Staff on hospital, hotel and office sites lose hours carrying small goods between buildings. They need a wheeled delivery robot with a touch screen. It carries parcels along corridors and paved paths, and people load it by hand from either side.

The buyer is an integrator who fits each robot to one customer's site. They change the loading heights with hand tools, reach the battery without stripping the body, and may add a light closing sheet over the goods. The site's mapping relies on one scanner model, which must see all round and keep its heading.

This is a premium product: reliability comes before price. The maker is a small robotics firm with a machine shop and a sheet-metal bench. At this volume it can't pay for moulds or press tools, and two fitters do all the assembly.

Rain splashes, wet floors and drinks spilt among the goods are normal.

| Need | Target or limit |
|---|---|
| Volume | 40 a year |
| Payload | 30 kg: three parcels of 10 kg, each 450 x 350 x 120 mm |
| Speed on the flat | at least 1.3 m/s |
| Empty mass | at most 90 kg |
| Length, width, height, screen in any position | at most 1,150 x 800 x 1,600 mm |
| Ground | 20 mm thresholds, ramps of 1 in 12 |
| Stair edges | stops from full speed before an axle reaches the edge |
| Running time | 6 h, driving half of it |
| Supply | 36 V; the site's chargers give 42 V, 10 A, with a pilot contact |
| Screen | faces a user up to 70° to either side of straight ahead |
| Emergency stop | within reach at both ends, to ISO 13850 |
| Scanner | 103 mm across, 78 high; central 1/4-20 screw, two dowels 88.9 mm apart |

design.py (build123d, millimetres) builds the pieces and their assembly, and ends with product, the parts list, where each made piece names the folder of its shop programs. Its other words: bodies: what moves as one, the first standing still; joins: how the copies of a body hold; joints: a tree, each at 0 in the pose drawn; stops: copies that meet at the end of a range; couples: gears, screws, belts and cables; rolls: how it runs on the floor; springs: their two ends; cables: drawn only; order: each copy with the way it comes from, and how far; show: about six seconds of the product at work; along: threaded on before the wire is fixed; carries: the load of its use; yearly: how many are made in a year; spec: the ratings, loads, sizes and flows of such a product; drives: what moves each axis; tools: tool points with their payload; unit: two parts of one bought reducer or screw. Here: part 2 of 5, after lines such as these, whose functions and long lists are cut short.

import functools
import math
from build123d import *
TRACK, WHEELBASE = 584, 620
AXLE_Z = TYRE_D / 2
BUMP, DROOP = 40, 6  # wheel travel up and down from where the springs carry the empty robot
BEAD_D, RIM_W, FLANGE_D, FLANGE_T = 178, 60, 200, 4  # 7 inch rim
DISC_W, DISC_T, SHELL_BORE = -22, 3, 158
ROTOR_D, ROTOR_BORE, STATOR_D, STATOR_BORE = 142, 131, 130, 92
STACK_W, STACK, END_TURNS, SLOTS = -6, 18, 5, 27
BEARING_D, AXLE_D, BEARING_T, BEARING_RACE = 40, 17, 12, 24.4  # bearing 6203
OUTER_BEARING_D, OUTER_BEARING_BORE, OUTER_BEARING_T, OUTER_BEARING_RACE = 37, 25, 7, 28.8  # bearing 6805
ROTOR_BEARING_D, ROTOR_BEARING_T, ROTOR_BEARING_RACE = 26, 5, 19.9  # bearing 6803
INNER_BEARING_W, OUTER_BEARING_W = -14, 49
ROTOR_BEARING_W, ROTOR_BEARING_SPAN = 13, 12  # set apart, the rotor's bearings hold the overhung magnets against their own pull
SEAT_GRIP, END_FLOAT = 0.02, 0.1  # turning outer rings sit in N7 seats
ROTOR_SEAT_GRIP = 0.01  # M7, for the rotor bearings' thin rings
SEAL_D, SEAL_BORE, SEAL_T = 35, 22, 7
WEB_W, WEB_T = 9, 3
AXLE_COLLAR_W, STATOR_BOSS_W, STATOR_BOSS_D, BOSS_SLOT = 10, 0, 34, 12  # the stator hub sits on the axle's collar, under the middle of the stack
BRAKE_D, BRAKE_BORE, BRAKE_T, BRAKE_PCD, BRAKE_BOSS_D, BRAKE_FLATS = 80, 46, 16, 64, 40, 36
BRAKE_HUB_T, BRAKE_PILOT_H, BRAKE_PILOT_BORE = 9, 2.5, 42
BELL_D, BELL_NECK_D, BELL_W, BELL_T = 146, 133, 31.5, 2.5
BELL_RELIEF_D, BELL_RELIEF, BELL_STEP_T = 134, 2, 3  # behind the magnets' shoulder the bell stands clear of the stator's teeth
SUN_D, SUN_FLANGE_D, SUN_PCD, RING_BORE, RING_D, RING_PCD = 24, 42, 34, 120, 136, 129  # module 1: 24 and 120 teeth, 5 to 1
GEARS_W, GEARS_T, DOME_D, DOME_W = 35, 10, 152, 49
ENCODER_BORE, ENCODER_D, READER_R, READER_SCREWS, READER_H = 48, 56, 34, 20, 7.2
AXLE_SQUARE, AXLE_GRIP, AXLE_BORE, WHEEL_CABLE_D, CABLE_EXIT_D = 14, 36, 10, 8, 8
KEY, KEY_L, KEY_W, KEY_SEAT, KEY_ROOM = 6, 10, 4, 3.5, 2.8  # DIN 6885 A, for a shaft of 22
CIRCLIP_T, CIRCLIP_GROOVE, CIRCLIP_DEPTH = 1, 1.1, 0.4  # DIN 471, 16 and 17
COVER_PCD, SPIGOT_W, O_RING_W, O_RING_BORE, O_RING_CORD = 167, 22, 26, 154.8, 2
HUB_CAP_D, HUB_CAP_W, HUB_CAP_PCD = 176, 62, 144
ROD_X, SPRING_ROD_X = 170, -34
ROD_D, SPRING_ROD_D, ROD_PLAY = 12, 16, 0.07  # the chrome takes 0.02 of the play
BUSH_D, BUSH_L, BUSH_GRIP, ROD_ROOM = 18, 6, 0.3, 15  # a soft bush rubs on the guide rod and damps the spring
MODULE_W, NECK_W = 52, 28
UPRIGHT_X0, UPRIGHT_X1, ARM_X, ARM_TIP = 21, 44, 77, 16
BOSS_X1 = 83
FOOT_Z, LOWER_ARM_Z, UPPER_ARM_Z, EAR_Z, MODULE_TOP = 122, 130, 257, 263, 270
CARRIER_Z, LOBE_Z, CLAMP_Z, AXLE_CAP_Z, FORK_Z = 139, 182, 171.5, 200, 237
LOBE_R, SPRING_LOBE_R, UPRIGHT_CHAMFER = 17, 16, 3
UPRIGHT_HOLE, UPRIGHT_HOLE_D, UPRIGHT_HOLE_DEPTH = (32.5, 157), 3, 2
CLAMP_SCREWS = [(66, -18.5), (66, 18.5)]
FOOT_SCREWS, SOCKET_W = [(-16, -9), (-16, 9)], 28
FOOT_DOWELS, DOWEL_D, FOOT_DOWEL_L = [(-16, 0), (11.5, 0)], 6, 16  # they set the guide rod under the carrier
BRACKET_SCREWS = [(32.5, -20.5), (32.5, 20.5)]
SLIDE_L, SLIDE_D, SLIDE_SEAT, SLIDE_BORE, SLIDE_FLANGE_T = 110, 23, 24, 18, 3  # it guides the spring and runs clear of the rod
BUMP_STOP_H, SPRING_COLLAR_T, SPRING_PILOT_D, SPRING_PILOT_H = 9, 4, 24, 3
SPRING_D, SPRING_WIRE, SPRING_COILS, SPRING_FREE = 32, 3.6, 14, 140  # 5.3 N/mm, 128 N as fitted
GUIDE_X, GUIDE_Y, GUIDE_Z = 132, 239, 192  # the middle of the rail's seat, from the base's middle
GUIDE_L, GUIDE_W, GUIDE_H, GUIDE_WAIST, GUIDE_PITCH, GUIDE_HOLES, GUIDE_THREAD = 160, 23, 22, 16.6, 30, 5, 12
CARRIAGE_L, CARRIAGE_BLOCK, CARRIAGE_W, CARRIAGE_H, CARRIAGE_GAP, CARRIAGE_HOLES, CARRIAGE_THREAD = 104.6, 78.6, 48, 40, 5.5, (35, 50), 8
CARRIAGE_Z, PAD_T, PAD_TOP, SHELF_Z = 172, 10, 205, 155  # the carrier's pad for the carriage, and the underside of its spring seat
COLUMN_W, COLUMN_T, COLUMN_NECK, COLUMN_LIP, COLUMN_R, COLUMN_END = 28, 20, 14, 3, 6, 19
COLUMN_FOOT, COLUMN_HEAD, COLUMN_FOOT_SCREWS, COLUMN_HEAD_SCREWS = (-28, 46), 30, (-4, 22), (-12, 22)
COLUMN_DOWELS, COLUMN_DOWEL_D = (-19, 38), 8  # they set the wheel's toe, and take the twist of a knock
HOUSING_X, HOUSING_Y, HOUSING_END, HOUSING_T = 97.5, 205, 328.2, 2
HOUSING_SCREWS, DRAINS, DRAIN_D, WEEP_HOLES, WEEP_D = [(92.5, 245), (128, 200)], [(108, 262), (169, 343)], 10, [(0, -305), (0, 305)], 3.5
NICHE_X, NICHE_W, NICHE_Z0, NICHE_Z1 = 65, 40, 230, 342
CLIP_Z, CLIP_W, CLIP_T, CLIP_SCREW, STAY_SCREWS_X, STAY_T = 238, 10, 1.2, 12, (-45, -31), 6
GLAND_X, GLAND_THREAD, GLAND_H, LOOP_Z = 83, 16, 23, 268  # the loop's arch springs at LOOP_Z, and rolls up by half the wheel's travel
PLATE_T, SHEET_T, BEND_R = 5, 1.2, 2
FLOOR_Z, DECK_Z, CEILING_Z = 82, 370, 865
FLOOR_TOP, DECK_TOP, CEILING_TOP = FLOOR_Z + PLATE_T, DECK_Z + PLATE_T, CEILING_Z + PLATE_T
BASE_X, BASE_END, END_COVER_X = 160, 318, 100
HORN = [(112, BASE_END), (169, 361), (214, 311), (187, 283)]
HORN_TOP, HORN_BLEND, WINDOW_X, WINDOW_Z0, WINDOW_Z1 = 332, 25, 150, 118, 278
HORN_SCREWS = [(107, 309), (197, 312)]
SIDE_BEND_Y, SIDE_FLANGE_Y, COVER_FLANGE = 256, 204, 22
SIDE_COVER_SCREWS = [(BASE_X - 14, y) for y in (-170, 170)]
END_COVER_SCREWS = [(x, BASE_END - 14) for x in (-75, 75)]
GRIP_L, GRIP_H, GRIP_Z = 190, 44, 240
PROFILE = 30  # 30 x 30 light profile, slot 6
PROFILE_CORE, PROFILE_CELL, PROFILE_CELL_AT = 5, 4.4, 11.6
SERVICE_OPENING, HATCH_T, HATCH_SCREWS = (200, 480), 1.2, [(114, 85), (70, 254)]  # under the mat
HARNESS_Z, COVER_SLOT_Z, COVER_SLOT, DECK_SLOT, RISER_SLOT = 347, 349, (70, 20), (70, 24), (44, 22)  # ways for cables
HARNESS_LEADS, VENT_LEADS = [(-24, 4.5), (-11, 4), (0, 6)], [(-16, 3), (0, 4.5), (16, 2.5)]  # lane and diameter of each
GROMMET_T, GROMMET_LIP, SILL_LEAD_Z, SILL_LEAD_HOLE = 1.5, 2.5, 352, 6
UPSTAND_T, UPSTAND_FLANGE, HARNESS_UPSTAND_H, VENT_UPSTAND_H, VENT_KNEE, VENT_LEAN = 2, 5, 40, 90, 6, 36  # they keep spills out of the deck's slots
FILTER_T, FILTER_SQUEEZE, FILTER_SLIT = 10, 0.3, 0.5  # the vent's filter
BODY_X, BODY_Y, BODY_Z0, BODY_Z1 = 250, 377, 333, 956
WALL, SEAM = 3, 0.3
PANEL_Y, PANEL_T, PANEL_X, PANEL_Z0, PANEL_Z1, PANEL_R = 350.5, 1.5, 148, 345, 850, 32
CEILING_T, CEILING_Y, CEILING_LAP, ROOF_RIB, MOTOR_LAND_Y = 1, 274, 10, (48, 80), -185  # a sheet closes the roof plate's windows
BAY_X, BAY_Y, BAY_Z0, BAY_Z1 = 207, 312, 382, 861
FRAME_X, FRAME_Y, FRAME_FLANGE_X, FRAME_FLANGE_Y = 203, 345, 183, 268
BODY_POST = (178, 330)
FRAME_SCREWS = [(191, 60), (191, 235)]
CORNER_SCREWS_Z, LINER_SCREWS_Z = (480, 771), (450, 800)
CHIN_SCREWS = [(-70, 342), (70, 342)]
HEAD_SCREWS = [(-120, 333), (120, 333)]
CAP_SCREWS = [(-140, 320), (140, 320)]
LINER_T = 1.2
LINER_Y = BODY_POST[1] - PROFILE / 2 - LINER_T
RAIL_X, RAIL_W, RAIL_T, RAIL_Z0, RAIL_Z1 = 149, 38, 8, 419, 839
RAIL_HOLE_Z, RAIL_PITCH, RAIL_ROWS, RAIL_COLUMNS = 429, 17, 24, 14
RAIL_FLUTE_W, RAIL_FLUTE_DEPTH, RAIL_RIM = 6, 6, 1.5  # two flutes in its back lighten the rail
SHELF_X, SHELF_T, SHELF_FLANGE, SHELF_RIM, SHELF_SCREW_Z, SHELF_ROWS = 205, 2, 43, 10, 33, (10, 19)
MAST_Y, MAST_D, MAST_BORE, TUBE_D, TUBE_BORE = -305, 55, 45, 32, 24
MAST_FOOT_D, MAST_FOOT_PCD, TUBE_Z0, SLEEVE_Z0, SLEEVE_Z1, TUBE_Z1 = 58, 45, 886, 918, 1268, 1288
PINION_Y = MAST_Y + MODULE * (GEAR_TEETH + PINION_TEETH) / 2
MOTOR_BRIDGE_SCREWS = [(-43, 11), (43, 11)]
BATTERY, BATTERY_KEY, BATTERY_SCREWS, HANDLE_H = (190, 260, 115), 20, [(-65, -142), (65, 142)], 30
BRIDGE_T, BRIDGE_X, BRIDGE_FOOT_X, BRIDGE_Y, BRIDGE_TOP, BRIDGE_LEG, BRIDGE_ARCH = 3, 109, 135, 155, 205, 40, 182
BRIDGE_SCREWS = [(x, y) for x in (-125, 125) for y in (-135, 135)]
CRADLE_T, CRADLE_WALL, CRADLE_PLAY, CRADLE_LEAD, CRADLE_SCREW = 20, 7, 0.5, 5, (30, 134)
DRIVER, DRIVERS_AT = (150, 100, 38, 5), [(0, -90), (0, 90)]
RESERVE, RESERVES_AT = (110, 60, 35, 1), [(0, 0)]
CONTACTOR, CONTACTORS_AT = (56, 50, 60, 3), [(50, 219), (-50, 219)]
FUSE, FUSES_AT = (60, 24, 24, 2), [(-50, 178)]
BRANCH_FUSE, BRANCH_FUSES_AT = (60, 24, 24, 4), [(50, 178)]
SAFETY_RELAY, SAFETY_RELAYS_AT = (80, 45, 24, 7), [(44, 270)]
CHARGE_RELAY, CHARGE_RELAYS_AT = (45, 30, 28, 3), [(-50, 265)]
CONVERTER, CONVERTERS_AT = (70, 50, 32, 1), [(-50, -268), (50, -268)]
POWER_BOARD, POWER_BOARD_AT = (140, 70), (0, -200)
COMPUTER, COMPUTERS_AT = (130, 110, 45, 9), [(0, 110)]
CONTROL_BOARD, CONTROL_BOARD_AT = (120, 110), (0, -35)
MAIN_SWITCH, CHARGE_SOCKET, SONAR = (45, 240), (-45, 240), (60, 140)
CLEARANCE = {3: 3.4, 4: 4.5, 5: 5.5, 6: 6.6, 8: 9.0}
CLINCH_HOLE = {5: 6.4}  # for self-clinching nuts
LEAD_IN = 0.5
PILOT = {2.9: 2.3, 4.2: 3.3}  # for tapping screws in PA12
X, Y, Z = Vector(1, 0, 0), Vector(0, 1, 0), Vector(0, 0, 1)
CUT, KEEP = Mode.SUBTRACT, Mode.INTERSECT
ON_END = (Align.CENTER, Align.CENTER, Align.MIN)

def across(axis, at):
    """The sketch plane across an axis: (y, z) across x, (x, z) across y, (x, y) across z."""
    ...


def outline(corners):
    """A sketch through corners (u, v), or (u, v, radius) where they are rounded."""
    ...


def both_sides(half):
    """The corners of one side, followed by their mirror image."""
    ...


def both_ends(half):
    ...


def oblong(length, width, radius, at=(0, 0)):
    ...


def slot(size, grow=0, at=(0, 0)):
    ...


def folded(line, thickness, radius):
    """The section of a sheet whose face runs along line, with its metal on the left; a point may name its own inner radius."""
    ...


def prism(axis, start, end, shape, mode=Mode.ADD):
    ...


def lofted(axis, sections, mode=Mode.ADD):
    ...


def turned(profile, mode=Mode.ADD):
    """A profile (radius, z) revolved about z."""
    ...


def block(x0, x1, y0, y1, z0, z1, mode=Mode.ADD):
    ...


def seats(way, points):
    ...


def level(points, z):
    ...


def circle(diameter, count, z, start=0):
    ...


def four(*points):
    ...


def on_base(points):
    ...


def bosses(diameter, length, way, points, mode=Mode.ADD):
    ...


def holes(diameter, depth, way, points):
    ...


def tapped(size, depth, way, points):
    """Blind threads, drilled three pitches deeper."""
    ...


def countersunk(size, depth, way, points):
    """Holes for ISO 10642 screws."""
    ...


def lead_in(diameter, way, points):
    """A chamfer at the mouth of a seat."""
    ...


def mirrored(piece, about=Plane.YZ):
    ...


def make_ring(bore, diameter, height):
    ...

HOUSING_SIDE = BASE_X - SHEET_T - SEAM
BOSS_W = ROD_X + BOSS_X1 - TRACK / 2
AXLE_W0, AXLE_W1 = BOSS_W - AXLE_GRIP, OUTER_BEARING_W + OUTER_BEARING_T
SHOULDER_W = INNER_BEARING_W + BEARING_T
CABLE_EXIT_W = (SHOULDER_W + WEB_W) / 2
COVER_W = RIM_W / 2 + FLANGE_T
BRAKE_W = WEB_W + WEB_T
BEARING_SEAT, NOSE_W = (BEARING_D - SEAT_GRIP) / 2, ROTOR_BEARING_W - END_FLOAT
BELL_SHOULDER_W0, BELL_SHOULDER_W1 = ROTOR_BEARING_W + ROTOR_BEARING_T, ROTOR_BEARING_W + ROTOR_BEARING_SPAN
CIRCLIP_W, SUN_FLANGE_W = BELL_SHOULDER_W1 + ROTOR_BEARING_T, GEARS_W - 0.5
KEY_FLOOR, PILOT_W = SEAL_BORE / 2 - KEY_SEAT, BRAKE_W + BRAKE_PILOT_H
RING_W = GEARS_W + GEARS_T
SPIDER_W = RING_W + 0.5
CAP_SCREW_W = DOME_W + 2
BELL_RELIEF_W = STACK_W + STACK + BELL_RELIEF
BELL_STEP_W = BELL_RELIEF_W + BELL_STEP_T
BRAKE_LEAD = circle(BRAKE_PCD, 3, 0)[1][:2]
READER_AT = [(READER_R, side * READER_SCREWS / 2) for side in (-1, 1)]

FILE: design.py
def make_hub_cover():
    """Closes the hub, carries the second rim flange, and is driven by the ring gear in its dome."""
    rim, seat, ceiling = RIM_W / 2, (OUTER_BEARING_D - SEAT_GRIP) / 2, OUTER_BEARING_W + LEAD_IN
    ring, dome, groove, spigot, flange = [d / 2 for d in (RING_D, DOME_D, O_RING_BORE, SHELL_BORE - 0.06, FLANGE_D)]
    outside = [(0, AXLE_W1 + 2.5), (23, AXLE_W1 + 2.5), (27, ceiling + 3.5), (48, ceiling + 3.5), (60, DOME_W), (dome, DOME_W), (dome, COVER_W),
               (flange - 1, COVER_W), (flange, COVER_W - 1)]
    ring_groove = [(spigot, O_RING_W + 1.4), (groove, O_RING_W + 1.4), (groove, O_RING_W - 1.4), (spigot, O_RING_W - 1.4)]
    pilot = [(flange, rim), (spigot, rim), *ring_groove, (spigot, SPIGOT_W + 0.6), (spigot - 0.6, SPIGOT_W)]
    inside = [(dome - 2, SPIGOT_W), (dome - 2, rim), (ring + LEAD_IN, rim), (ring, rim + LEAD_IN), (ring, RING_W), (RING_BORE / 2 + 2, RING_W),
              (RING_BORE / 2 + 2, RING_W + 1), (48, ceiling)]
    bearing_seat = [(seat + LEAD_IN, ceiling), (seat, ceiling + LEAD_IN), (seat, AXLE_W1), (seat - 2, AXLE_W1), (seat - 2, AXLE_W1 + 0.5), (0, AXLE_W1 + 0.5)]
    with BuildPart() as cover:
        turned(outside + pilot + inside + bearing_seat)
        countersunk(4, FLANGE_T, -Z, circle(COVER_PCD, 6, COVER_W, 30))
        countersunk(3, DOME_W - RING_W, -Z, circle(RING_PCD, 6, DOME_W, 30))
        tapped(4, 9, -Z, circle(HUB_CAP_PCD, 3, DOME_W))
    return cover.part


def make_hub_cap():
    def dome(inset):
        r, top = HUB_CAP_D / 2 - inset, HUB_CAP_W - inset
        return [(0, COVER_W + SEAM), (r, COVER_W + SEAM), (r - 1, top - 11, 2), (r - 28, top, 4), (0, top)]
    with BuildPart() as cap:
        turned(dome(0))
        turned(dome(2.5), CUT)
        bosses(12, HUB_CAP_W - DOME_W, Z, circle(HUB_CAP_PCD, 3, DOME_W))
        turned(dome(0), KEEP)
        holes(CLEARANCE[4], 20, Z, circle(HUB_CAP_PCD, 3, DOME_W))
        holes(8, 20, Z, circle(HUB_CAP_PCD, 3, CAP_SCREW_W))
    return cap.part


def circlip_groove(diameter, z):
    """For a circlip DIN 471 that lies against a face at z."""
    root, r = diameter / 2 - CIRCLIP_DEPTH, diameter / 2 + 1
    turned([(root, z), (r, z), (r, z + CIRCLIP_GROOVE), (root, z + CIRCLIP_GROOVE)], CUT)


def make_axle():
    """One square is clamped in the carrier; the other holds the planets' spider still."""
    r, collar = AXLE_D / 2, SEAL_BORE / 2
    with BuildPart() as axle:
        turned([(AXLE_BORE / 2, AXLE_W0), (r - 0.5, AXLE_W0), (r, AXLE_W0 + 0.5), (r, SHOULDER_W), (collar, SHOULDER_W),
                (collar, AXLE_COLLAR_W - 0.5), (collar - 0.5, AXLE_COLLAR_W), (r, AXLE_COLLAR_W),
                (r, AXLE_W1 - 0.5), (r - 0.5, AXLE_W1), (0, AXLE_W1), (0, CABLE_EXIT_W + 4), (AXLE_BORE / 2, CABLE_EXIT_W + 4)])
        for start, end in ((AXLE_W0, BOSS_W), (SPIDER_W, AXLE_W1)):
            with BuildSketch(Plane.XY.offset(start)):
                Circle(AXLE_D)
                Rectangle(AXLE_SQUARE, AXLE_SQUARE, mode=CUT)
            extrude(amount=end - start, mode=CUT)
        circlip_groove(AXLE_D, CIRCLIP_W)
        prism("y", -collar - 1, -KEY_FLOOR, oblong(KEY, KEY_L, KEY, (0, KEY_W)), CUT)
        holes(CABLE_EXIT_D, collar, Y, [(0, 0, CABLE_EXIT_W)])  # the cable comes out under the middle of the stator
    return axle.part


def make_axle_key():
    with BuildPart() as key:
        prism("y", -KEY_FLOOR - KEY, -KEY_FLOOR, oblong(KEY, KEY_L, KEY, (0, KEY_W)))
    return key.part


def make_cable_bush():
    r = CABLE_EXIT_D / 2
    with BuildPart() as bush:
        turned([(r - 0.5, -6), (r + 0.02, -6), (r + 0.02, 0), (r + 1, 0), (r + 1, 1), (r - 0.5, 1)])
    return bush.part


def make_cable_seal():
    """At its free size: the axle's bore squeezes it onto the cable by a sixth."""
    return make_ring(WHEEL_CABLE_D, AXLE_BORE + 0.4, 10)


def make_axle_spacer():
    bore = AXLE_D / 2 + 0.05
    with BuildPart() as spacer:
        turned([(bore, BOSS_W), (16, BOSS_W), (17, BOSS_W + 1), (17, DISC_W - 4), (14, DISC_W - 1), (SEAL_BORE / 2, DISC_W - 1),
                (SEAL_BORE / 2, INNER_BEARING_W - 0.5), (SEAL_BORE / 2 - 0.5, INNER_BEARING_W), (bore, INNER_BEARING_W)])
    return spacer.part


def make_stator_hub():
    """Its lip lies between the axle's collar and the rotor's inner bearing."""
    seat, bore, pilot, race = STATOR_BORE / 2 - 0.03, SEAL_BORE / 2 + 0.01, BRAKE_BORE / 2 - 0.02, ROTOR_BEARING_RACE / 2 + 0.05
    boss, lip, recess = STATOR_BOSS_D / 2, AXLE_D / 2 + 0.25, BRAKE_PILOT_BORE / 2
    drum = [(seat - 4, WEB_W), (seat - 4, STACK_W - 3), (seat + 3, STACK_W - 3), (seat + 3, STACK_W), (seat, STACK_W), (seat, BRAKE_W - 0.5), (seat - 0.5, BRAKE_W)]
    brake_pilot = [(pilot, BRAKE_W), (pilot, PILOT_W - LEAD_IN), (pilot - LEAD_IN, PILOT_W), (recess, PILOT_W), (recess, BRAKE_W)]
    nose = [(race, BRAKE_W), (race, NOSE_W), (lip, NOSE_W), (lip, AXLE_COLLAR_W)]
    axle_seat = [(bore, AXLE_COLLAR_W), (bore, STATOR_BOSS_W + LEAD_IN), (bore + LEAD_IN, STATOR_BOSS_W), (boss, STATOR_BOSS_W), (boss, WEB_W)]
    with BuildPart() as hub:
        turned(drum + brake_pilot + nose + axle_seat)
        block(-KEY / 2, KEY / 2, -SEAL_BORE / 2 - KEY_ROOM, 0, STATOR_BOSS_W, NOSE_W, CUT)
        block(-BOSS_SLOT / 2, BOSS_SLOT / 2, 0, boss, STATOR_BOSS_W, WEB_W, CUT)  # for the cable and its bush
        holes(CLEARANCE[4], WEB_T, Z, circle(BRAKE_PCD, 3, WEB_W, 60))
        holes(3, WEB_T, Z, level(READER_AT, WEB_W))
        holes(7, WEB_T, Z, level([BRAKE_LEAD], WEB_W))
    return hub.part


def make_rotor_bell():
    """Carries the magnet ring on two bearings; its nose turns the brake's disc, and its face the sun gear."""
    seat, shoulder, ceiling = (ROTOR_BEARING_D - ROTOR_SEAT_GRIP) / 2, STACK_W + STACK, BELL_W - BELL_T
    nose, room, relief, magnets, neck, r = [d / 2 for d in (BRAKE_BOSS_D, BELL_NECK_D - 2 * BELL_T, BELL_RELIEF_D, ROTOR_D, BELL_NECK_D, BELL_D)]
    inside = [(nose, ROTOR_BEARING_W), (nose, ceiling), (room, ceiling), (room, BELL_RELIEF_W), (relief, BELL_RELIEF_W), (relief, shoulder),
              (magnets, shoulder), (magnets, STACK_W + LEAD_IN), (magnets + LEAD_IN, STACK_W)]
    outside = [(r, STACK_W), (r, BELL_STEP_W), (neck, BELL_STEP_W), (neck, BELL_W)]
    outer_seat = [(seat + LEAD_IN, BELL_W), (seat, BELL_W - LEAD_IN), (seat, BELL_SHOULDER_W1), (seat - 1.5, BELL_SHOULDER_W1)]
    inner_seat = [(seat - 1.5, BELL_SHOULDER_W0), (seat, BELL_SHOULDER_W0), (seat, ROTOR_BEARING_W + LEAD_IN), (seat + LEAD_IN, ROTOR_BEARING_W)]
    with BuildPart() as bell:
        turned(inside + outside + outer_seat + inner_seat)
        for side in (-1, 1):
            block(-nose, nose, side * BRAKE_FLATS / 2, side * (nose + 1), ROTOR_BEARING_W, ceiling, CUT)
        tapped(3, 6, -Z, circle(SUN_PCD, 3, BELL_W))
    return bell.part


def make_sun_gear():
    """The gear set's teeth are left off, simplified. The spigot centres it in the bell, and keeps the rotor's outer bearing in."""
    spigot, recess, bore = ROTOR_BEARING_D / 2 - 0.03, 12.2, AXLE_D / 2 + 0.5
    with BuildPart() as sun:
        turned([(recess, CIRCLIP_W), (spigot, CIRCLIP_W), (spigot, BELL_W), (SUN_FLANGE_D / 2, BELL_W), (SUN_FLANGE_D / 2, SUN_FLANGE_W), (SUN_D / 2, SUN_FLANGE_W),
                (SUN_D / 2, RING_W - LEAD_IN), (SUN_D / 2 - LEAD_IN, RING_W), (bore, RING_W), (bore, BELL_W + 0.5), (recess, BELL_W + 0.5)])
        countersunk(3, SUN_FLANGE_W - BELL_W, -Z, circle(SUN_PCD, 3, SUN_FLANGE_W))
    return sun.part


def make_planet_spider():
    """With its three planets, which turn on its pins, simplified; its hub carries the wheel's outer bearing."""
    orbit, planet = (RING_BORE + SUN_D) / 2, (RING_BORE - SUN_D) / 2 - 0.4
    with BuildSketch() as socket:
        Circle(AXLE_D / 2 + 0.05)
        Rectangle(AXLE_SQUARE + 0.04, AXLE_SQUARE + 0.04, mode=KEEP)
    with BuildPart() as spider:
        with BuildSketch(Plane.XY.offset(SPIDER_W)):
            Circle(20)
            with PolarLocations(orbit / 4, 3):
                SlotCenterToCenter(orbit / 2, 18)
        extrude(amount=OUTER_BEARING_W - 0.5 - SPIDER_W)
        bosses(OUTER_BEARING_RACE, OUTER_BEARING_W - SPIDER_W, Z, [(0, 0, SPIDER_W)])
        bosses(OUTER_BEARING_BORE, AXLE_W1 - SPIDER_W, Z, [(0, 0, SPIDER_W)])
        bosses(10, SPIDER_W - RING_W, Z, circle(orbit, 3, RING_W))
        bosses(planet, GEARS_T, Z, circle(orbit, 3, GEARS_W))
        prism("z", SPIDER_W, AXLE_W1, socket.sketch, CUT)
        lead_in(AXLE_SQUARE + 1, Z, [(0, 0, SPIDER_W)])
    return spider.part


def make_ring_gear():
    """With the shield that keeps its grease from the motor."""
    r, shield = RING_D / 2 - 0.02, SUN_FLANGE_D / 2 + 0.5
    with BuildPart() as ring:
        turned([(shield, SUN_FLANGE_W - 0.5), (r, SUN_FLANGE_W - 0.5), (r, RING_W - LEAD_IN), (r - LEAD_IN, RING_W), (RING_BORE / 2, RING_W),
                (RING_BORE / 2, SUN_FLANGE_W), (shield, SUN_FLANGE_W)])
        holes(3, 9, -Z, circle(RING_PCD, 6, RING_W, 30))
    return ring.part


def make_stator():
    with BuildPart() as stator:
        with BuildSketch(Plane.XY.offset(STACK_W)):
            Circle(STATOR_D / 2)
            Circle(STATOR_BORE / 2, mode=CUT)
            with PolarLocations(STATOR_D / 2, SLOTS):
                Rectangle(4, 2.5, mode=CUT)
        extrude(amount=STACK)
    return stator.part


def make_windings():
    """The coils' ends on one face of the stack."""
    with BuildPart() as coils:
        turned([(50, 0), (52, 0), (52, END_TURNS - 1), (50, END_TURNS - 1)])
        with PolarLocations(56.5, SLOTS):
            Box(11, 9.5, END_TURNS, align=ON_END)
    return coils.part


def make_brake_body():
    with BuildPart() as brake:
        turned([(BRAKE_BORE / 2, BRAKE_W), (BRAKE_D / 2, BRAKE_W), (BRAKE_D / 2, BRAKE_W + BRAKE_T, 1), (BRAKE_BORE / 2, BRAKE_W + BRAKE_T)])
        holes(4, 8, Z, circle(BRAKE_PCD, 3, BRAKE_W, 60))
    return brake.part


def make_brake_hub():
    """It floats on the bell's nose, which a chamfer leads in."""
    def bore(play):
        with BuildSketch() as sketch:
            Circle(BRAKE_BOSS_D / 2 + play)
            Rectangle(BRAKE_D, BRAKE_FLATS + 2 * play, mode=KEEP)
        return sketch.sketch
    top = BRAKE_W + BRAKE_T
    with BuildPart() as hub:
        bosses(BRAKE_BORE - 0.4, BRAKE_HUB_T, -Z, [(0, 0, top)])
        prism("z", top - BRAKE_HUB_T, top, bore(0.05), CUT)
        loft([across("z", top - 1 + rise) * bore(0.05 + rise) for rise in (0, 1)], ruled=True, mode=CUT)
    return hub.part


def make_encoder_reader():
    with BuildPart() as reader:
        prism("z", WEB_W - READER_H, WEB_W, oblong(9, READER_SCREWS + 8, 3, (READER_R, 0)))
        block(ENCODER_D / 2 + 0.5, READER_R + 4, -6, 6, SHOULDER_W - 6, WEB_W)
        holes(CLEARANCE[3], READER_H, -Z, level(READER_AT, WEB_W))
    return reader.part


def make_o_ring(bore, cord):
    """At its free section: its seat squeezes it by an eighth to a fifth."""
    with BuildPart() as ring:
        Torus((bore + cord) / 2, cord / 2)
    return ring.part


# ---------------------------------------------------------------- suspension module; the guide rod is the z axis, +x outboard

FORK_W = NECK_W + 2
SPRING_SEAT_Z, SLIDE_TOP = LOBE_Z + SLIDE_FLANGE_T, CARRIER_Z + SLIDE_L
SPRING_TOP_Z = SLIDE_TOP + BUMP + BUMP_STOP_H + SPRING_PILOT_H
SPRING_FITTED, SPRING_CLIP_Z = SPRING_TOP_Z - SPRING_SEAT_Z, SPRING_TOP_Z + SPRING_COLLAR_T
ROD_PLACES = [(0, 0), (SPRING_ROD_X, 0)]
FOOT_SEATS = list(zip(ROD_PLACES, (ROD_D, SPRING_ROD_D + 0.5)))
HALF_BASE = WHEELBASE / 2
PAD_X, PAD_Y = GUIDE_X - ROD_X, GUIDE_Y + CARRIAGE_H - HALF_BASE  # the middle of the face that the carriage is screwed to
PAD_X0, PAD_X1 = PAD_X - CARRIAGE_W / 2, PAD_X + CARRIAGE_W / 2
CARRIAGE_SCREWS = [(x, CARRIAGE_Z + z) for x, z in four((CARRIAGE_HOLES[0] / 2, CARRIAGE_HOLES[1] / 2))]
GUIDE_SCREWS_Z = [GUIDE_Z + GUIDE_PITCH * (k - (GUIDE_HOLES - 1) / 2) for k in range(GUIDE_HOLES)]
STAY_SCREWS = [(x, PAD_Y + PAD_T / 2) for x in STAY_SCREWS_X]
LOOP_Y = PAD_Y + CLIP_T + WHEEL_CABLE_D / 2
CHAMFER_TOP = EAR_Z - 15
RELIEF_D, NECK_RELIEFS = 11, [(UPRIGHT_X1 - 2.6, side * (NECK_W / 2 + 3.6)) for side in (-1, 1)]


def arm_plan():
    return [(UPRIGHT_X0, MODULE_W / 2, 2), (UPRIGHT_X1, MODULE_W / 2, 4), (ARM_X, ARM_TIP / 2, 4)]


def make_module_foot():
    """Stands on the floor plate and holds both rods; its top is the module's lower arm."""
    tail, waist = (SPRING_ROD_X - 13, 7, 6), FOOT_SCREWS[1][0]
    with BuildPart() as foot:
        prism("z", FLOOR_TOP, FOOT_Z, both_ends([tail, (waist - 18, SOCKET_W / 2 - 2, 8), (waist, SOCKET_W / 2, 20), (17, 6, 5)]))
        prism("z", FOOT_Z, LOWER_ARM_Z, both_ends([tail, (waist - 6, 19, 8), (UPRIGHT_X0 - 8, 19, 8), (UPRIGHT_X0 - 1, MODULE_W / 2, 4), *arm_plan()[1:]]))
        for (x, y), size in FOOT_SEATS:
            holes(size, LOWER_ARM_Z - FLOOR_TOP, Z, [(x, y, FLOOR_TOP)])
            lead_in(size, -Z, [(x, y, LOWER_ARM_Z)])
        tapped(6, 15, Z, level(FOOT_SCREWS, FLOOR_TOP))
        holes(DOWEL_D, FOOT_DOWEL_L - PLATE_T + 1, Z, level(FOOT_DOWELS, FLOOR_TOP))
        countersunk(5, LOWER_ARM_Z - FOOT_Z, Z, level(BRACKET_SCREWS, FOOT_Z))
    return foot.part


def make_module_bracket():
    """The forked upright with the upper arm and the ear for the guide rod."""
    with BuildPart() as bracket:
        prism("y", -MODULE_W / 2, MODULE_W / 2,
              [(UPRIGHT_X0, LOWER_ARM_Z), (UPRIGHT_X1, LOWER_ARM_Z), (UPRIGHT_X1, UPPER_ARM_Z, 11), (ARM_X, UPPER_ARM_Z), (ARM_X, MODULE_TOP),
            (-11, MODULE_TOP), (-11, EAR_Z), (UPRIGHT_X0, EAR_Z, 11)])
        prism("z", LOWER_ARM_Z, MODULE_TOP,
              both_ends([(-11, 8, 7), (UPRIGHT_X0 - 8, 19, 20), (UPRIGHT_X0, MODULE_W / 2), (UPRIGHT_X1 + 4, MODULE_W / 2), (ARM_X, ARM_TIP / 2)]), KEEP)
        prism("x", UPRIGHT_X0 - 1, UPRIGHT_X1 + 1, both_sides([(FORK_W / 2, LOWER_ARM_Z), (FORK_W / 2, FORK_Z, 7)]), CUT)
        for side in (-1, 1):  # the upright's inner edges are chamfered up to the ear
            x, y, depth = UPRIGHT_X0 - 1, side * MODULE_W / 2, UPRIGHT_CHAMFER + 1
            prism("z", LOWER_ARM_Z, CHAMFER_TOP, [(x - depth, y), (x, y - side * depth), (x + depth, y)], CUT)
            with Locations(*seats(Y * -side, [(x, y, CHAMFER_TOP)])):
                Cone(depth, 0, depth, align=ON_END, mode=CUT)
            holes(UPRIGHT_HOLE_D, UPRIGHT_HOLE_DEPTH, Y * -side, [(UPRIGHT_HOLE[0], y, UPRIGHT_HOLE[1])])
        holes(CLEARANCE[5], MODULE_TOP - EAR_Z, Z, [(0, 0, EAR_Z)])
        tapped(5, 14, Z, level(BRACKET_SCREWS, LOWER_ARM_Z))
    return bracket.part


def screw_room():
    """The step under the spring's seat, in which a key reaches the carriage's lower screws."""
    wall, face, front = PAD_X1 - 1, PAD_Y + PAD_T, LOBE_R + 5
    with BuildSketch() as room:
        add(outline([(PAD_X0 - 8, face), (wall, face), (wall, front), (PAD_X0 - 8, front)]))
        with Locations((wall, face + RELIEF_D / 2)):
            Circle(RELIEF_D / 2)
    return room.sketch


@functools.cache
def make_carrier():
    """Passes through the fork and holds the axle's square end; its pad is screwed to the carriage, which takes the wheel's tilt and twist."""
    boss, neck, face, back = UPRIGHT_X1 + 1, NECK_W / 2, PAD_Y + PAD_T, SPRING_ROD_X - SPRING_LOBE_R
    with BuildPart() as carrier:
        with BuildSketch(Plane.XY.offset(CARRIER_Z)) as plan:
            add(outline(both_ends([(SPRING_ROD_X, neck), (boss, neck), (boss, MODULE_W / 2, 2), (BOSS_X1, MODULE_W / 2, 4)])))
            add(outline([(back, 0), (back, face + back - PAD_X0, 9), (PAD_X0, face), (PAD_X0, PAD_Y), (PAD_X1, PAD_Y), (neck, -neck), (neck, 0)]))
            Circle(LOBE_R)
            with Locations(ROD_PLACES[1]):
                Circle(SPRING_LOBE_R)
            fillet(plan.vertices().filter_by(lambda v: abs(abs(v.Y) - neck) < 0.01 and SPRING_ROD_X < v.X < LOBE_R), 9)
        extrude(amount=LOBE_Z - CARRIER_Z)
        block(PAD_X0, PAD_X1, PAD_Y, face, LOBE_Z, PAD_TOP)
        prism("z", CARRIER_Z, SHELF_Z, screw_room(), CUT)
        holes(RELIEF_D, LOBE_Z - CARRIER_Z, Z, level(NECK_RELIEFS, CARRIER_Z))  # corner reliefs
        block(boss, BOSS_X1, -MODULE_W, MODULE_W, CLAMP_Z, LOBE_Z, CUT)
        prism("z", AXLE_Z - AXLE_SQUARE / 2, LOBE_Z, oblong(100, AXLE_SQUARE + 0.04, 6, (62, 0)), CUT)  # for the axle and its cable
        holes(ROD_ROOM, LOBE_Z - CARRIER_Z, Z, [(0, 0, CARRIER_Z)])
        for (x, y), size, depth in zip(ROD_PLACES, (BUSH_D, SLIDE_SEAT), (BUSH_L, LOBE_Z - SHELF_Z)):  # seats of bush and sleeve
            holes(size, depth, -Z, [(x, y, LOBE_Z)])
            lead_in(size, -Z, [(x, y, LOBE_Z)])
        holes(CLEARANCE[6], PAD_T, Y, [(PAD_X + x, PAD_Y, z) for x, z in CARRIAGE_SCREWS])
        tapped(4, 12, -Z, level(STAY_SCREWS, PAD_TOP))
        tapped(6, 16, -Z, level(CLAMP_SCREWS, CLAMP_Z))
    return carrier.part


def make_mirrored_carrier():
    return mirrored(make_carrier(), Plane.XZ)


@functools.cache
def make_cable_stay():
    """Stands on the carrier's pad, and holds the clip where the cable's loop begins."""
    x0, x1, y0, y1, top = STAY_SCREWS_X[1] + 5, -CLIP_SCREW - 6, PAD_Y + 0.5, PAD_Y + PAD_T - 0.5, CLIP_Z + CLIP_W / 2 + 1
    with BuildPart() as stay:
        block(STAY_SCREWS_X[0] - 6, x1, y0, y1, PAD_TOP, PAD_TOP + STAY_T)
        block(x0, x1, y0, y1, PAD_TOP, top)
        prism("z", CLIP_Z - CLIP_W / 2 - 1, top, [(x0, y1), (x1, y1), (x1, PAD_Y), (3, PAD_Y), (3, PAD_Y - 3), (6 - CLIP_SCREW, PAD_Y - 11), (x0, PAD_Y - 11)])
        holes(CLEARANCE[4], STAY_T, Z, level(STAY_SCREWS, PAD_TOP))
        holes(PILOT[4.2], 11, -Y, [(-CLIP_SCREW, PAD_Y, CLIP_Z)])
    return stay.part


def make_mirrored_cable_stay():
    return mirrored(make_cable_stay(), Plane.XZ)


def make_axle_cap():
    bottom = AXLE_Z + AXLE_SQUARE / 2
    with BuildPart() as cap:
        prism("x", UPRIGHT_X1 + 2, BOSS_X1, both_sides([(MODULE_W / 2, bottom), (MODULE_W / 2, AXLE_CAP_Z - 13, 4), (MODULE_W / 2 - 13, AXLE_CAP_Z, 10)]))
        holes(CLEARANCE[6], 30, Z, level(CLAMP_SCREWS, bottom))
        holes(11, 30, Z, level(CLAMP_SCREWS, bottom + 8))
    return cap.part


def rod(diameter, length, thread, circlip=None):
    r = diameter / 2
    with BuildPart() as bar:
        turned([(0, 0), (r - 0.5, 0), (r, 0.5), (r, length - 0.5), (r - 0.5, length), (0, length)])
        tapped(thread, 14, Z, [(0, 0, 0)])
        tapped(thread, 14, -Z, [(0, 0, length)])
        if circlip:
            circlip_groove(diameter, circlip)
    return bar.part


def make_guide_rod():
    return rod(ROD_D - ROD_PLAY, EAR_Z - FLOOR_TOP, 5)


def make_spring_rod():
    """Ties floor plate and deck together, and brings the body's weight to the spring."""
    return rod(SPRING_ROD_D, DECK_Z - FLOOR_TOP, 6, SPRING_CLIP_Z - FLOOR_TOP)

def make_guide_bush():
    """At its free size: it grips the rod, and gives when a knock twists the column."""
    return make_ring(ROD_D - BUSH_GRIP, BUSH_D - 0.05, BUSH_L)


def make_slide_sleeve():
    """Pressed into the carrier; its flange seats the spring, and its ends meet the stops."""
    fit, r, bore = SLIDE_SEAT / 2 + 0.03, SLIDE_D / 2, SLIDE_BORE / 2
    outside = [(fit - LEAD_IN, CARRIER_Z), (fit, CARRIER_Z + LEAD_IN), (fit, LOBE_Z), (SPRING_D / 2, LOBE_Z), (SPRING_D / 2, SPRING_SEAT_Z), (r, SPRING_SEAT_Z),
               (r, SLIDE_TOP - 0.3), (r - 0.3, SLIDE_TOP)]
    with BuildPart() as sleeve:
        turned(outside + [(bore, SLIDE_TOP), (bore, CARRIER_Z)])
    return sleeve.part


def make_spring_collar():
    """The spring's upper seat, which a circlip holds on the rod."""
    bore, pilot, low = SPRING_ROD_D / 2 + 0.05, SPRING_PILOT_D / 2, SPRING_TOP_Z - SPRING_PILOT_H
    with BuildPart() as collar:
        turned([(bore, low + LEAD_IN), (bore + LEAD_IN, low), (pilot - LEAD_IN, low), (pilot, low + LEAD_IN), (pilot, SPRING_TOP_Z), (SPRING_D / 2, SPRING_TOP_Z),
                (SPRING_D / 2, SPRING_CLIP_Z), (bore, SPRING_CLIP_Z)])
    return collar.part


def make_bump_stop():
    return make_ring(SPRING_ROD_D + 0.5, SLIDE_D, BUMP_STOP_H)


# ---------------------------------------------------------------- linear guide; the rail's seat is y = 0, and the carriage lies toward +y

GUIDE_Z0, GUIDE_Z1 = GUIDE_Z - GUIDE_L / 2, GUIDE_Z + GUIDE_L / 2
GUIDE_SEAT_W, COLUMN_THREAD = GUIDE_W + 0.05, 13


def rail_section(play):
    w, waist, h = GUIDE_W / 2 + play, GUIDE_WAIST / 2 + play, GUIDE_H
    return both_sides([(w, -play), (w, 0.45 * h), (waist, 0.58 * h), (waist, 0.68 * h), (w, 0.8 * h), (w, h - 1 + play), (w - 1, h + play)])


def make_guide_rail():
    """It is tapped from behind, so no counterbore gathers grit under the carriage's seals."""
    with BuildPart() as rail:
        prism("z", GUIDE_Z0, GUIDE_Z1, rail_section(0))
        holes(6, GUIDE_THREAD, Y, [(0, 0, z) for z in GUIDE_SCREWS_Z])
    return rail.part


def make_guide_carriage():
    """Its balls are left out."""
    half = CARRIAGE_W / 2
    with BuildPart() as carriage:
        prism("z", CARRIAGE_Z - CARRIAGE_BLOCK / 2, CARRIAGE_Z + CARRIAGE_BLOCK / 2,
              both_sides([(half, CARRIAGE_GAP), (half, CARRIAGE_H - 1), (half - 1, CARRIAGE_H)]))
        block(1 - half, half - 1, CARRIAGE_GAP, CARRIAGE_H - 2, CARRIAGE_Z - CARRIAGE_L / 2, CARRIAGE_Z + CARRIAGE_L / 2)  # end caps and seals
        prism("z", GUIDE_Z0, GUIDE_Z1, rail_section(0.15), CUT)
        holes(6, CARRIAGE_THREAD, -Y, [(x, CARRIAGE_H, z) for x, z in CARRIAGE_SCREWS])
    return carriage.part


def make_guide_column():
    """Stands between floor plate and deck; the rail lies between two lips on its face."""
    (heel, toe), foot, head, neck, r = COLUMN_FOOT, FLOOR_TOP + COLUMN_END, DECK_Z - COLUMN_END, COLUMN_NECK - COLUMN_T, COLUMN_R
    lips = [(0, GUIDE_Z0 + 5, r), (COLUMN_LIP, GUIDE_Z0 + 15), (COLUMN_LIP, GUIDE_Z1 - 15), (0, GUIDE_Z1 - 5, r)]
    front = [(toe, FLOOR_TOP), (toe, foot, 3), (0, foot, r), *lips, (0, GUIDE_Z1), (neck, head, r), (COLUMN_HEAD, head, 3), (COLUMN_HEAD, DECK_Z)]
    back = [(-COLUMN_T, DECK_Z), (-COLUMN_T, foot + COLUMN_END, r), (heel, foot), (heel, FLOOR_TOP)]
    with BuildPart() as column:
        prism("x", -COLUMN_W / 2, COLUMN_W / 2, front + back)
        block(-GUIDE_SEAT_W / 2, GUIDE_SEAT_W / 2, 0, COLUMN_LIP, GUIDE_Z0, GUIDE_Z1, CUT)
        holes(CLEARANCE[6], COLUMN_T, -Y, [(0, 0, z) for z in GUIDE_SCREWS_Z])
        tapped(6, COLUMN_THREAD, Z, [(0, y, FLOOR_TOP) for y in COLUMN_FOOT_SCREWS])
        tapped(6, COLUMN_THREAD, -Z, [(0, y, DECK_Z) for y in COLUMN_HEAD_SCREWS])
        holes(COLUMN_DOWEL_D, FOOT_DOWEL_L - PLATE_T + 1, Z, [(0, y, FLOOR_TOP) for y in COLUMN_DOWELS])
    return column.part


# ---------------------------------------------------------------- base and body frame

COLUMN_FLOOR_SCREWS, COLUMN_DECK_SCREWS, COLUMN_FLOOR_DOWELS = [[(GUIDE_X, GUIDE_Y + y) for y in row] for row in (COLUMN_FOOT_SCREWS, COLUMN_HEAD_SCREWS, COLUMN_DOWELS)]
GLAND_AT = (GLAND_X, HALF_BASE + LOOP_Y)
MODULE_FLOOR_SCREWS = [(ROD_X + x, HALF_BASE + y) for x, y in FOOT_SCREWS + ROD_PLACES[1:]]
MODULE_DOWELS = [(ROD_X + x, HALF_BASE + y) for x, y in FOOT_DOWELS]
SPRING_ROD_AT = (ROD_X + SPRING_ROD_X, HALF_BASE)
COVER_SCREWS = four(SIDE_COVER_SCREWS[1], END_COVER_SCREWS[1])
HARNESS_HOLE, VENT_HOLE = (0, -330), (0, 295)
RISER_HOLES = [(-85, -328), (85, -328), (0, 328)]
CONTROL_STANDOFFS = [(CONTROL_BOARD_AT[0] + x, CONTROL_BOARD_AT[1] + y) for x, y in four((CONTROL_BOARD[0] / 2 - 4, CONTROL_BOARD[1] / 2 - 4))]
POWER_STANDOFFS = [(POWER_BOARD_AT[0] + x, POWER_BOARD_AT[1] + y) for x, y in four((POWER_BOARD[0] / 2 - 4, POWER_BOARD[1] / 2 - 4))]
MAST_FOOT_SCREWS = [(x, y + MAST_Y) for x, y, _ in circle(MAST_FOOT_PCD, 4, 0, 45)]
MOTOR_BRIDGE_AT = [(x, y + PINION_Y) for x, y in MOTOR_BRIDGE_SCREWS]


def ears(unit, places):
    """The two screws of each bought unit."""
    return [(x + side * (unit[0] / 2 + 6), y) for x, y in places for side in (-1, 1)]


SWITCHGEAR_UNITS = [(CONTACTOR, CONTACTORS_AT), (FUSE, FUSES_AT), (BRANCH_FUSE, BRANCH_FUSES_AT), (SAFETY_RELAY, SAFETY_RELAYS_AT),
                    (CHARGE_RELAY, CHARGE_RELAYS_AT), (CONVERTER, CONVERTERS_AT), (RESERVE, RESERVES_AT)]
UNIT_SCREWS = [screw for unit, places in SWITCHGEAR_UNITS for screw in ears(unit, places)]


def through(diameter, points, thickness=PLATE_T):
    holes(diameter, thickness, Z, level(points, 0))


def make_floor_plate():
    """Its origin is the base's middle."""
    (root_x, _), tip, heel, end = HORN
    gap = WALL + 0.5
    quarter = [(END_COVER_X - 0.5, BASE_END), (END_COVER_X - 0.5, BASE_END - gap), (root_x + 1.5, BASE_END - gap), (tip[0] - 0.3, tip[1] - 4.7, 4),
               (heel[0] - 4.9, heel[1], 4), (end[0] - 3.5, end[1] + 1.5), (end[0] - 1, end[1] - 1), (BASE_X, SIDE_BEND_Y)]
    with BuildPart() as plate:
        prism("z", 0, PLATE_T, both_sides(both_ends(quarter)))
        through(CLEARANCE[6], four(*COLUMN_FLOOR_SCREWS, *MODULE_FLOOR_SCREWS))
        through(CLEARANCE[5], COVER_SCREWS + four((ROD_X, HALF_BASE)))
        through(CLEARANCE[4], four(*HORN_SCREWS, *HOUSING_SCREWS))
        through(DOWEL_D, four(*MODULE_DOWELS))
        through(COLUMN_DOWEL_D, four(*COLUMN_FLOOR_DOWELS))
        through(DRAIN_D, four(*DRAINS))
        through(WEEP_D, WEEP_HOLES)
        through(5, BRIDGE_SCREWS)
        through(4, ears(DRIVER, DRIVERS_AT) + UNIT_SCREWS)
        through(3, POWER_STANDOFFS)
    return plate.part


def make_deck():
    """Closes the base and carries the bay."""
    with BuildPart() as deck:
        prism("z", 0, PLATE_T, both_sides(both_ends([(PANEL_X - 24, PANEL_Y - 1.5, 2), (PANEL_X - 20, FRAME_Y, 2), (FRAME_X, FRAME_Y, 6)])))
        countersunk(6, PLATE_T, -Z, level(on_base(four(*COLUMN_DECK_SCREWS, SPRING_ROD_AT)), PLATE_T))
        countersunk(5, PLATE_T, -Z, level(on_base(COVER_SCREWS), PLATE_T))
        through(CLEARANCE[6], four(BODY_POST))
        through(CLEARANCE[4], four(*FRAME_SCREWS, CHIN_SCREWS[1]) + on_base(four(HORN_SCREWS[0])))
        through(4, four(*HATCH_SCREWS))
        prism("z", 0, PLATE_T, oblong(*SERVICE_OPENING, 25), CUT)
        for at in (HARNESS_HOLE, VENT_HOLE):
            prism("z", 0, PLATE_T, slot(DECK_SLOT, at=at), CUT)
    return deck.part


def upstand(path):
    """A duct that lines a slot in the deck, whose top is z = 0, and rises through points (y, z)."""
    with BuildPart() as duct:
        prism("z", 0, UPSTAND_T, slot(DECK_SLOT, UPSTAND_FLANGE))
        for grow, mode in ((-0.2, Mode.ADD), (-0.2 - UPSTAND_T, CUT)):
            loft([across("z", z) * slot(DECK_SLOT, grow, (0, y)) for y, z in [(0, -PLATE_T - 1), *path]], ruled=True, mode=mode)
    return duct.part


def make_vent_upstand():
    """Leans back under the liner's skirt, and opens behind the liner, above the rear panel's slots."""
    return upstand([(0, VENT_KNEE), (VENT_LEAN, VENT_KNEE + VENT_LEAN), (VENT_LEAN, VENT_UPSTAND_H)])


def make_vent_filter():
    """Open-cell foam in the vent's mouth, at its free size: the base breathes through it, and the leads are laid in through slits."""
    with BuildPart() as foam:
        prism("z", 0, FILTER_T, slot(DECK_SLOT, FILTER_SQUEEZE - 0.2 - UPSTAND_T))
        for lane, diameter in VENT_LEADS:
            through(diameter, [(lane, 0)], FILTER_T)
            block(lane - FILTER_SLIT / 2, lane + FILTER_SLIT / 2, 0, DECK_SLOT[1], 0, FILTER_T, CUT)
    return foam.part


def make_harness_upstand():
    return upstand([(0, HARNESS_UPSTAND_H)])


@functools.cache
def make_wheel_housing():
    """Walls the suspension off from the electrics, from floor plate to deck, and is bedded in sealant; the cable's loop ends in its niche."""
    inner_end, top, (root_x, root_y) = BASE_END - SHEET_T - SEAM, DECK_Z - SEAM, HORN[0]
    collar = [(HOUSING_SIDE, HOUSING_Y), (HOUSING_SIDE, HOUSING_END), (root_x + 13.5, HOUSING_END), (root_x, root_y), (END_COVER_X, root_y)]
    niche_y0, niche_y1 = GLAND_AT[1] - NICHE_W / 2, GLAND_AT[1] + NICHE_W / 2
    with BuildPart() as housing:
        prism("z", FLOOR_TOP, top, folded([(HOUSING_X, inner_end), (HOUSING_X, HOUSING_Y), (HOUSING_SIDE, HOUSING_Y)], HOUSING_T, 4))
        prism("z", HORN_TOP + SEAM, top, folded(collar, HOUSING_T, 1))
        block(HOUSING_X, END_COVER_X + 2, inner_end - HOUSING_T, inner_end, HORN_TOP + SEAM, top)
        block(HOUSING_SIDE - HOUSING_T, HOUSING_SIDE, HOUSING_Y, SIDE_BEND_Y - SEAM, HORN_TOP - 10, top)
        for z, way in ((FLOOR_TOP, 1), (DECK_Z, -1)):  # the end cover's flanges pass here
            edge, flange = BASE_END - COVER_FLANGE - SEAM, z + way * (SHEET_T + SEAM)
            prism("x", HOUSING_X, END_COVER_X, [(edge, z), (inner_end, z), (inner_end, flange + way * BEND_R), (inner_end - BEND_R, flange), (edge, flange)], CUT)
        block(NICHE_X, HOUSING_X, niche_y0, niche_y1, NICHE_Z0, NICHE_Z1)
        block(NICHE_X + HOUSING_T, HOUSING_X + HOUSING_T, niche_y0 + HOUSING_T, niche_y1 - HOUSING_T, NICHE_Z0 + HOUSING_T, NICHE_Z1 - HOUSING_T, CUT)
        holes(GLAND_THREAD + 0.2, HOUSING_T, Z, level([GLAND_AT], NICHE_Z0))  # for a cable gland M16, EN 62444
        bosses(12, 16, Z, level(HOUSING_SCREWS, FLOOR_TOP))
        holes(PILOT[4.2], 14, Z, level(HOUSING_SCREWS, FLOOR_TOP))
    return housing.part


def make_mirrored_wheel_housing():
    return mirrored(make_wheel_housing())


def make_ceiling():
    """Bonded under the roof plate."""
    with BuildPart() as ceiling:
        prism("z", 0, CEILING_T, oblong(2 * FRAME_FLANGE_X - 1, 2 * CEILING_Y, 6))
        through(CLEARANCE[4], ears(COMPUTER, COMPUTERS_AT) + MOTOR_BRIDGE_AT + CONTROL_STANDOFFS, CEILING_T)  # for the screws' ends
    return ceiling.part


def make_roof_plate():
    """The frame over the bay; it carries the mast, and on two ribs computer and control board."""
    x, y = FRAME_FLANGE_X - CEILING_LAP, CEILING_Y - CEILING_LAP
    with BuildPart() as plate:
        prism("z", 0, PLATE_T, oblong(2 * FRAME_X, 2 * FRAME_Y, 6))
        for x0, x1, y0 in ((-x, -ROOF_RIB[1], -y), (-ROOF_RIB[0], ROOF_RIB[0], MOTOR_LAND_Y), (ROOF_RIB[1], x, -y)):
            prism("z", 0, PLATE_T, oblong(x1 - x0, y - y0, 20, ((x0 + x1) / 2, (y0 + y) / 2)), CUT)
        through(CLEARANCE[6], four(BODY_POST) + MAST_FOOT_SCREWS)
        through(CLEARANCE[4], four(*FRAME_SCREWS, HEAD_SCREWS[1], CAP_SCREWS[1]))
        through(4, ears(COMPUTER, COMPUTERS_AT) + MOTOR_BRIDGE_AT)
        through(3, CONTROL_STANDOFFS)
        for at in RISER_HOLES:
            prism("z", 0, PLATE_T, slot(RISER_SLOT, at=at), CUT)
    return plate.part


def profile_section():
    """The outline of the 30 x 30 profile with its four slots."""
    half = PROFILE / 2
    side = [(3.1, half), (3.1, half - 3), (8.2, half - 3), (8.2, half - 5.5), (3.9, half - 9.8)]
    side = [(half - 1, half)] + side + [(-u, v) for u, v in side[::-1]] + [(1 - half, half)]
    return [(u * c - v * s, u * s + v * c) for c, s in ((1, 0), (0, 1), (-1, 0), (0, -1)) for u, v in side]


def profile_cells():
    """The hollows in its corners."""
    return [[(x + u * PROFILE_CELL / 2, y + v * PROFILE_CELL / 2) for u, v in ((1, 1), (-1, 1), (-1, -1), (1, -1))] for x, y in four((PROFILE_CELL_AT, PROFILE_CELL_AT))]


def make_body_post():
    length = CEILING_Z - DECK_TOP
    with BuildPart() as profile:
        prism("z", 0, length, profile_section())
        for cell in profile_cells():
            prism("z", 0, length, cell, CUT)
        holes(PROFILE_CORE, length, Z, [(0, 0, 0)])
        holes(6, 18, Z, [(0, 0, 0)])
        holes(6, 18, -Z, [(0, 0, length)])
        holes(CLEARANCE[4], PROFILE, X, [(-PROFILE / 2, 0, z - DECK_TOP) for z in CORNER_SCREWS_Z])
    return profile.part


def make_slot_nut():
    """Its sprung ball presses on the slot's floor, and keeps it where it is put."""
    with BuildPart() as nut:
        prism("y", -6, 11, both_sides([(2.95, 0.9), (2.95, 0), (5.3, 0), (5.3, -3.2), (3.5, -5)]))
        with Locations((0, 8.5, -4.8)):
            Sphere(2)
        holes(5, 6, -Z, [(0, 0, 1)])
    return nut.part


def cover_section(face):
    """A base cover's wall with its two flanges."""
    return folded([(face - COVER_FLANGE, FLOOR_TOP), (face, FLOOR_TOP), (face, DECK_Z), (face - COVER_FLANGE, DECK_Z)], SHEET_T, BEND_R)


def clinch_holes(points):
    holes(CLINCH_HOLE[5], DECK_Z - FLOOR_TOP, Z, level(points, FLOOR_TOP))


def make_side_cover():
    wing = (HORN[-1][0] - 1, HORN[-1][1] - 1)
    with BuildPart() as cover:
        prism("z", FLOOR_TOP + SEAM, HORN_TOP, folded([(wing[0], -wing[1]), (BASE_X, -SIDE_BEND_Y), (BASE_X, SIDE_BEND_Y), wing], SHEET_T, BEND_R))
        block(0, BODY_X, -SIDE_FLANGE_Y - 3, SIDE_FLANGE_Y + 3, FLOOR_TOP, FLOOR_TOP + 7, CUT)  # bend relief
        prism("y", -SIDE_FLANGE_Y, SIDE_FLANGE_Y, cover_section(BASE_X))
        prism("x", BASE_X - SHEET_T, BASE_X, oblong(GRIP_L, GRIP_H, 10, (0, GRIP_Z)), CUT)
        holes(SILL_LEAD_HOLE, SHEET_T, -X, [(BASE_X, 0, SILL_LEAD_Z)])  # behind the sill
        clinch_holes(SIDE_COVER_SCREWS)
    return cover.part


def end_cover(front):
    with BuildPart() as cover:
        prism("x", SEAM - END_COVER_X, END_COVER_X - SEAM, cover_section(BASE_END))
        clinch_holes(END_COVER_SCREWS)
        if front:  # behind the chin
            prism("y", BASE_END - SHEET_T, BASE_END, slot(COVER_SLOT, at=(0, COVER_SLOT_Z)), CUT)
        else:
            holes(22.3, SHEET_T, -Y, [(x, BASE_END, z) for x, z in (MAIN_SWITCH, CHARGE_SOCKET)])
            holes(18.3, SHEET_T, -Y, [(side * SONAR[0], BASE_END, SONAR[1]) for side in (-1, 1)])
    return cover.part


def make_front_cover():
    return end_cover(front=True)


def make_rear_cover():
    return end_cover(front=False)


def make_battery_bridge():
    """Carries the battery over the drivers, close under the hatch."""
    with BuildPart() as bridge:
        half = [(BRIDGE_FOOT_X, FLOOR_TOP), (BRIDGE_X - BRIDGE_T, FLOOR_TOP), (BRIDGE_X - BRIDGE_T, BRIDGE_TOP - BRIDGE_T)]
        prism("y", -BRIDGE_Y, BRIDGE_Y, folded(both_sides(half)[::-1], BRIDGE_T, BRIDGE_T))
        prism("z", BRIDGE_TOP - BRIDGE_T, BRIDGE_TOP, oblong(BATTERY[0] - 40, BATTERY[1] - 44, 12), CUT)
        prism("x", -BRIDGE_FOOT_X, BRIDGE_FOOT_X, both_sides([(BRIDGE_Y - BRIDGE_LEG, FLOOR_TOP), (BRIDGE_Y - BRIDGE_LEG, BRIDGE_ARCH, 20)]), CUT)
        holes(CLEARANCE[5], BRIDGE_T, Z, level(BRIDGE_SCREWS, FLOOR_TOP))
        holes(CLINCH_HOLE[5], BRIDGE_T, -Z, level(BATTERY_SCREWS, BRIDGE_TOP))
        holes(CLEARANCE[3], BRIDGE_T, -Z, level(four(CRADLE_SCREW), BRIDGE_TOP))
    return bridge.part


def battery_plan(grow):
    """One corner is cut off, so that the battery fits one way only."""
    x, y, key = BATTERY[0] / 2 + grow, BATTERY[1] / 2 + grow, BATTERY_KEY + 0.6 * grow
    return [(x, y, 4), (-x, y, 4), (-x, -y, 4), (x - key, -y, 4), (x, key - y, 4)]


def make_battery_cradle():
    """Its flared mouth leads the battery in."""
    with BuildPart() as cradle:
        prism("z", 0, CRADLE_T, battery_plan(CRADLE_PLAY + CRADLE_WALL))
        bosses(18, CRADLE_T, Z, level(BATTERY_SCREWS, 0))
        lofted("z", [(0, battery_plan(CRADLE_PLAY)), (CRADLE_T / 2, battery_plan(CRADLE_PLAY)), (CRADLE_T, battery_plan(CRADLE_PLAY + CRADLE_LEAD))], mode=CUT)
        through(CLEARANCE[5], BATTERY_SCREWS, CRADLE_T)
        through(PILOT[2.9], four(CRADLE_SCREW), 8)
    return cradle.part


RAIL_HOLES = [(side * RAIL_COLUMNS / 2, RAIL_HOLE_Z + row * RAIL_PITCH) for row in range(RAIL_ROWS) for side in (-1, 1)]
RAIL_FLUTES, RAIL_FLUTE_L = [(side * ((RAIL_W - RAIL_FLUTE_W) / 2 - RAIL_RIM), (RAIL_Z0 + RAIL_Z1) / 2) for side in (-1, 1)], RAIL_Z1 - RAIL_Z0 - 4 * RAIL_RIM
RAIL_SCREWS = [(side * (RAIL_X - RAIL_COLUMNS / 2), z) for side in (-1, 1) for z in (RAIL_HOLES[0][1], RAIL_HOLES[-1][1])]
LINER_SCREWS = [(side * BODY_POST[0], z) for side in (-1, 1) for z in LINER_SCREWS_Z]
SHELF_Y = LINER_Y - RAIL_T
SHELF_SCREW_X = RAIL_X + RAIL_COLUMNS / 2
SHELVES_Z = [RAIL_HOLE_Z + row * RAIL_PITCH - SHELF_SCREW_Z for row in SHELF_ROWS]


def make_liner():
    low, high = RAIL_Z0 - 2, RAIL_Z1 + 2
    with BuildPart() as liner:
        prism("x", 0.5 - BAY_X, BAY_X - 0.5, folded([(LINER_Y - 18, high + 18), (LINER_Y, high), (LINER_Y, low), (LINER_Y - 33, low - 33)], LINER_T, BEND_R))
        holes(CLEARANCE[5], LINER_T, Y, [(x, LINER_Y, z) for x, z in LINER_SCREWS])
        holes(CLEARANCE[6], LINER_T, Y, [(x, LINER_Y, z) for x, z in RAIL_SCREWS])
    return liner.part


def make_rail():
    """Lies flat: x across, y the height. Every hole is tapped M6."""
    with BuildPart() as rail:
        block(-RAIL_W / 2, RAIL_W / 2, RAIL_Z0, RAIL_Z1, 0, RAIL_T)
        through(6, RAIL_HOLES, RAIL_T)
        for at in RAIL_FLUTES:
            prism("z", 0, RAIL_FLUTE_DEPTH, oblong(RAIL_FLUTE_W, RAIL_FLUTE_L, RAIL_FLUTE_W, at), CUT)
    return rail.part


def make_shelf():
    """Its loading face is z = 0."""
    x, y = SHELF_X - 7, SHELF_Y - 7
    with BuildPart() as shelf:
        prism("x", -x, x, folded(both_sides([(-SHELF_Y, SHELF_FLANGE), (-SHELF_Y, -SHELF_T)]), SHELF_T, BEND_R))
        prism("y", -y, y, folded(both_sides([(-SHELF_X, SHELF_RIM), (-SHELF_X, -SHELF_T)]), SHELF_T, BEND_R))  # the rims keep parcels in
        holes(CLEARANCE[6], 2 * SHELF_Y, Y, [(side * SHELF_SCREW_X, -SHELF_Y, SHELF_SCREW_Z) for side in (-1, 1)])
    return shelf.part
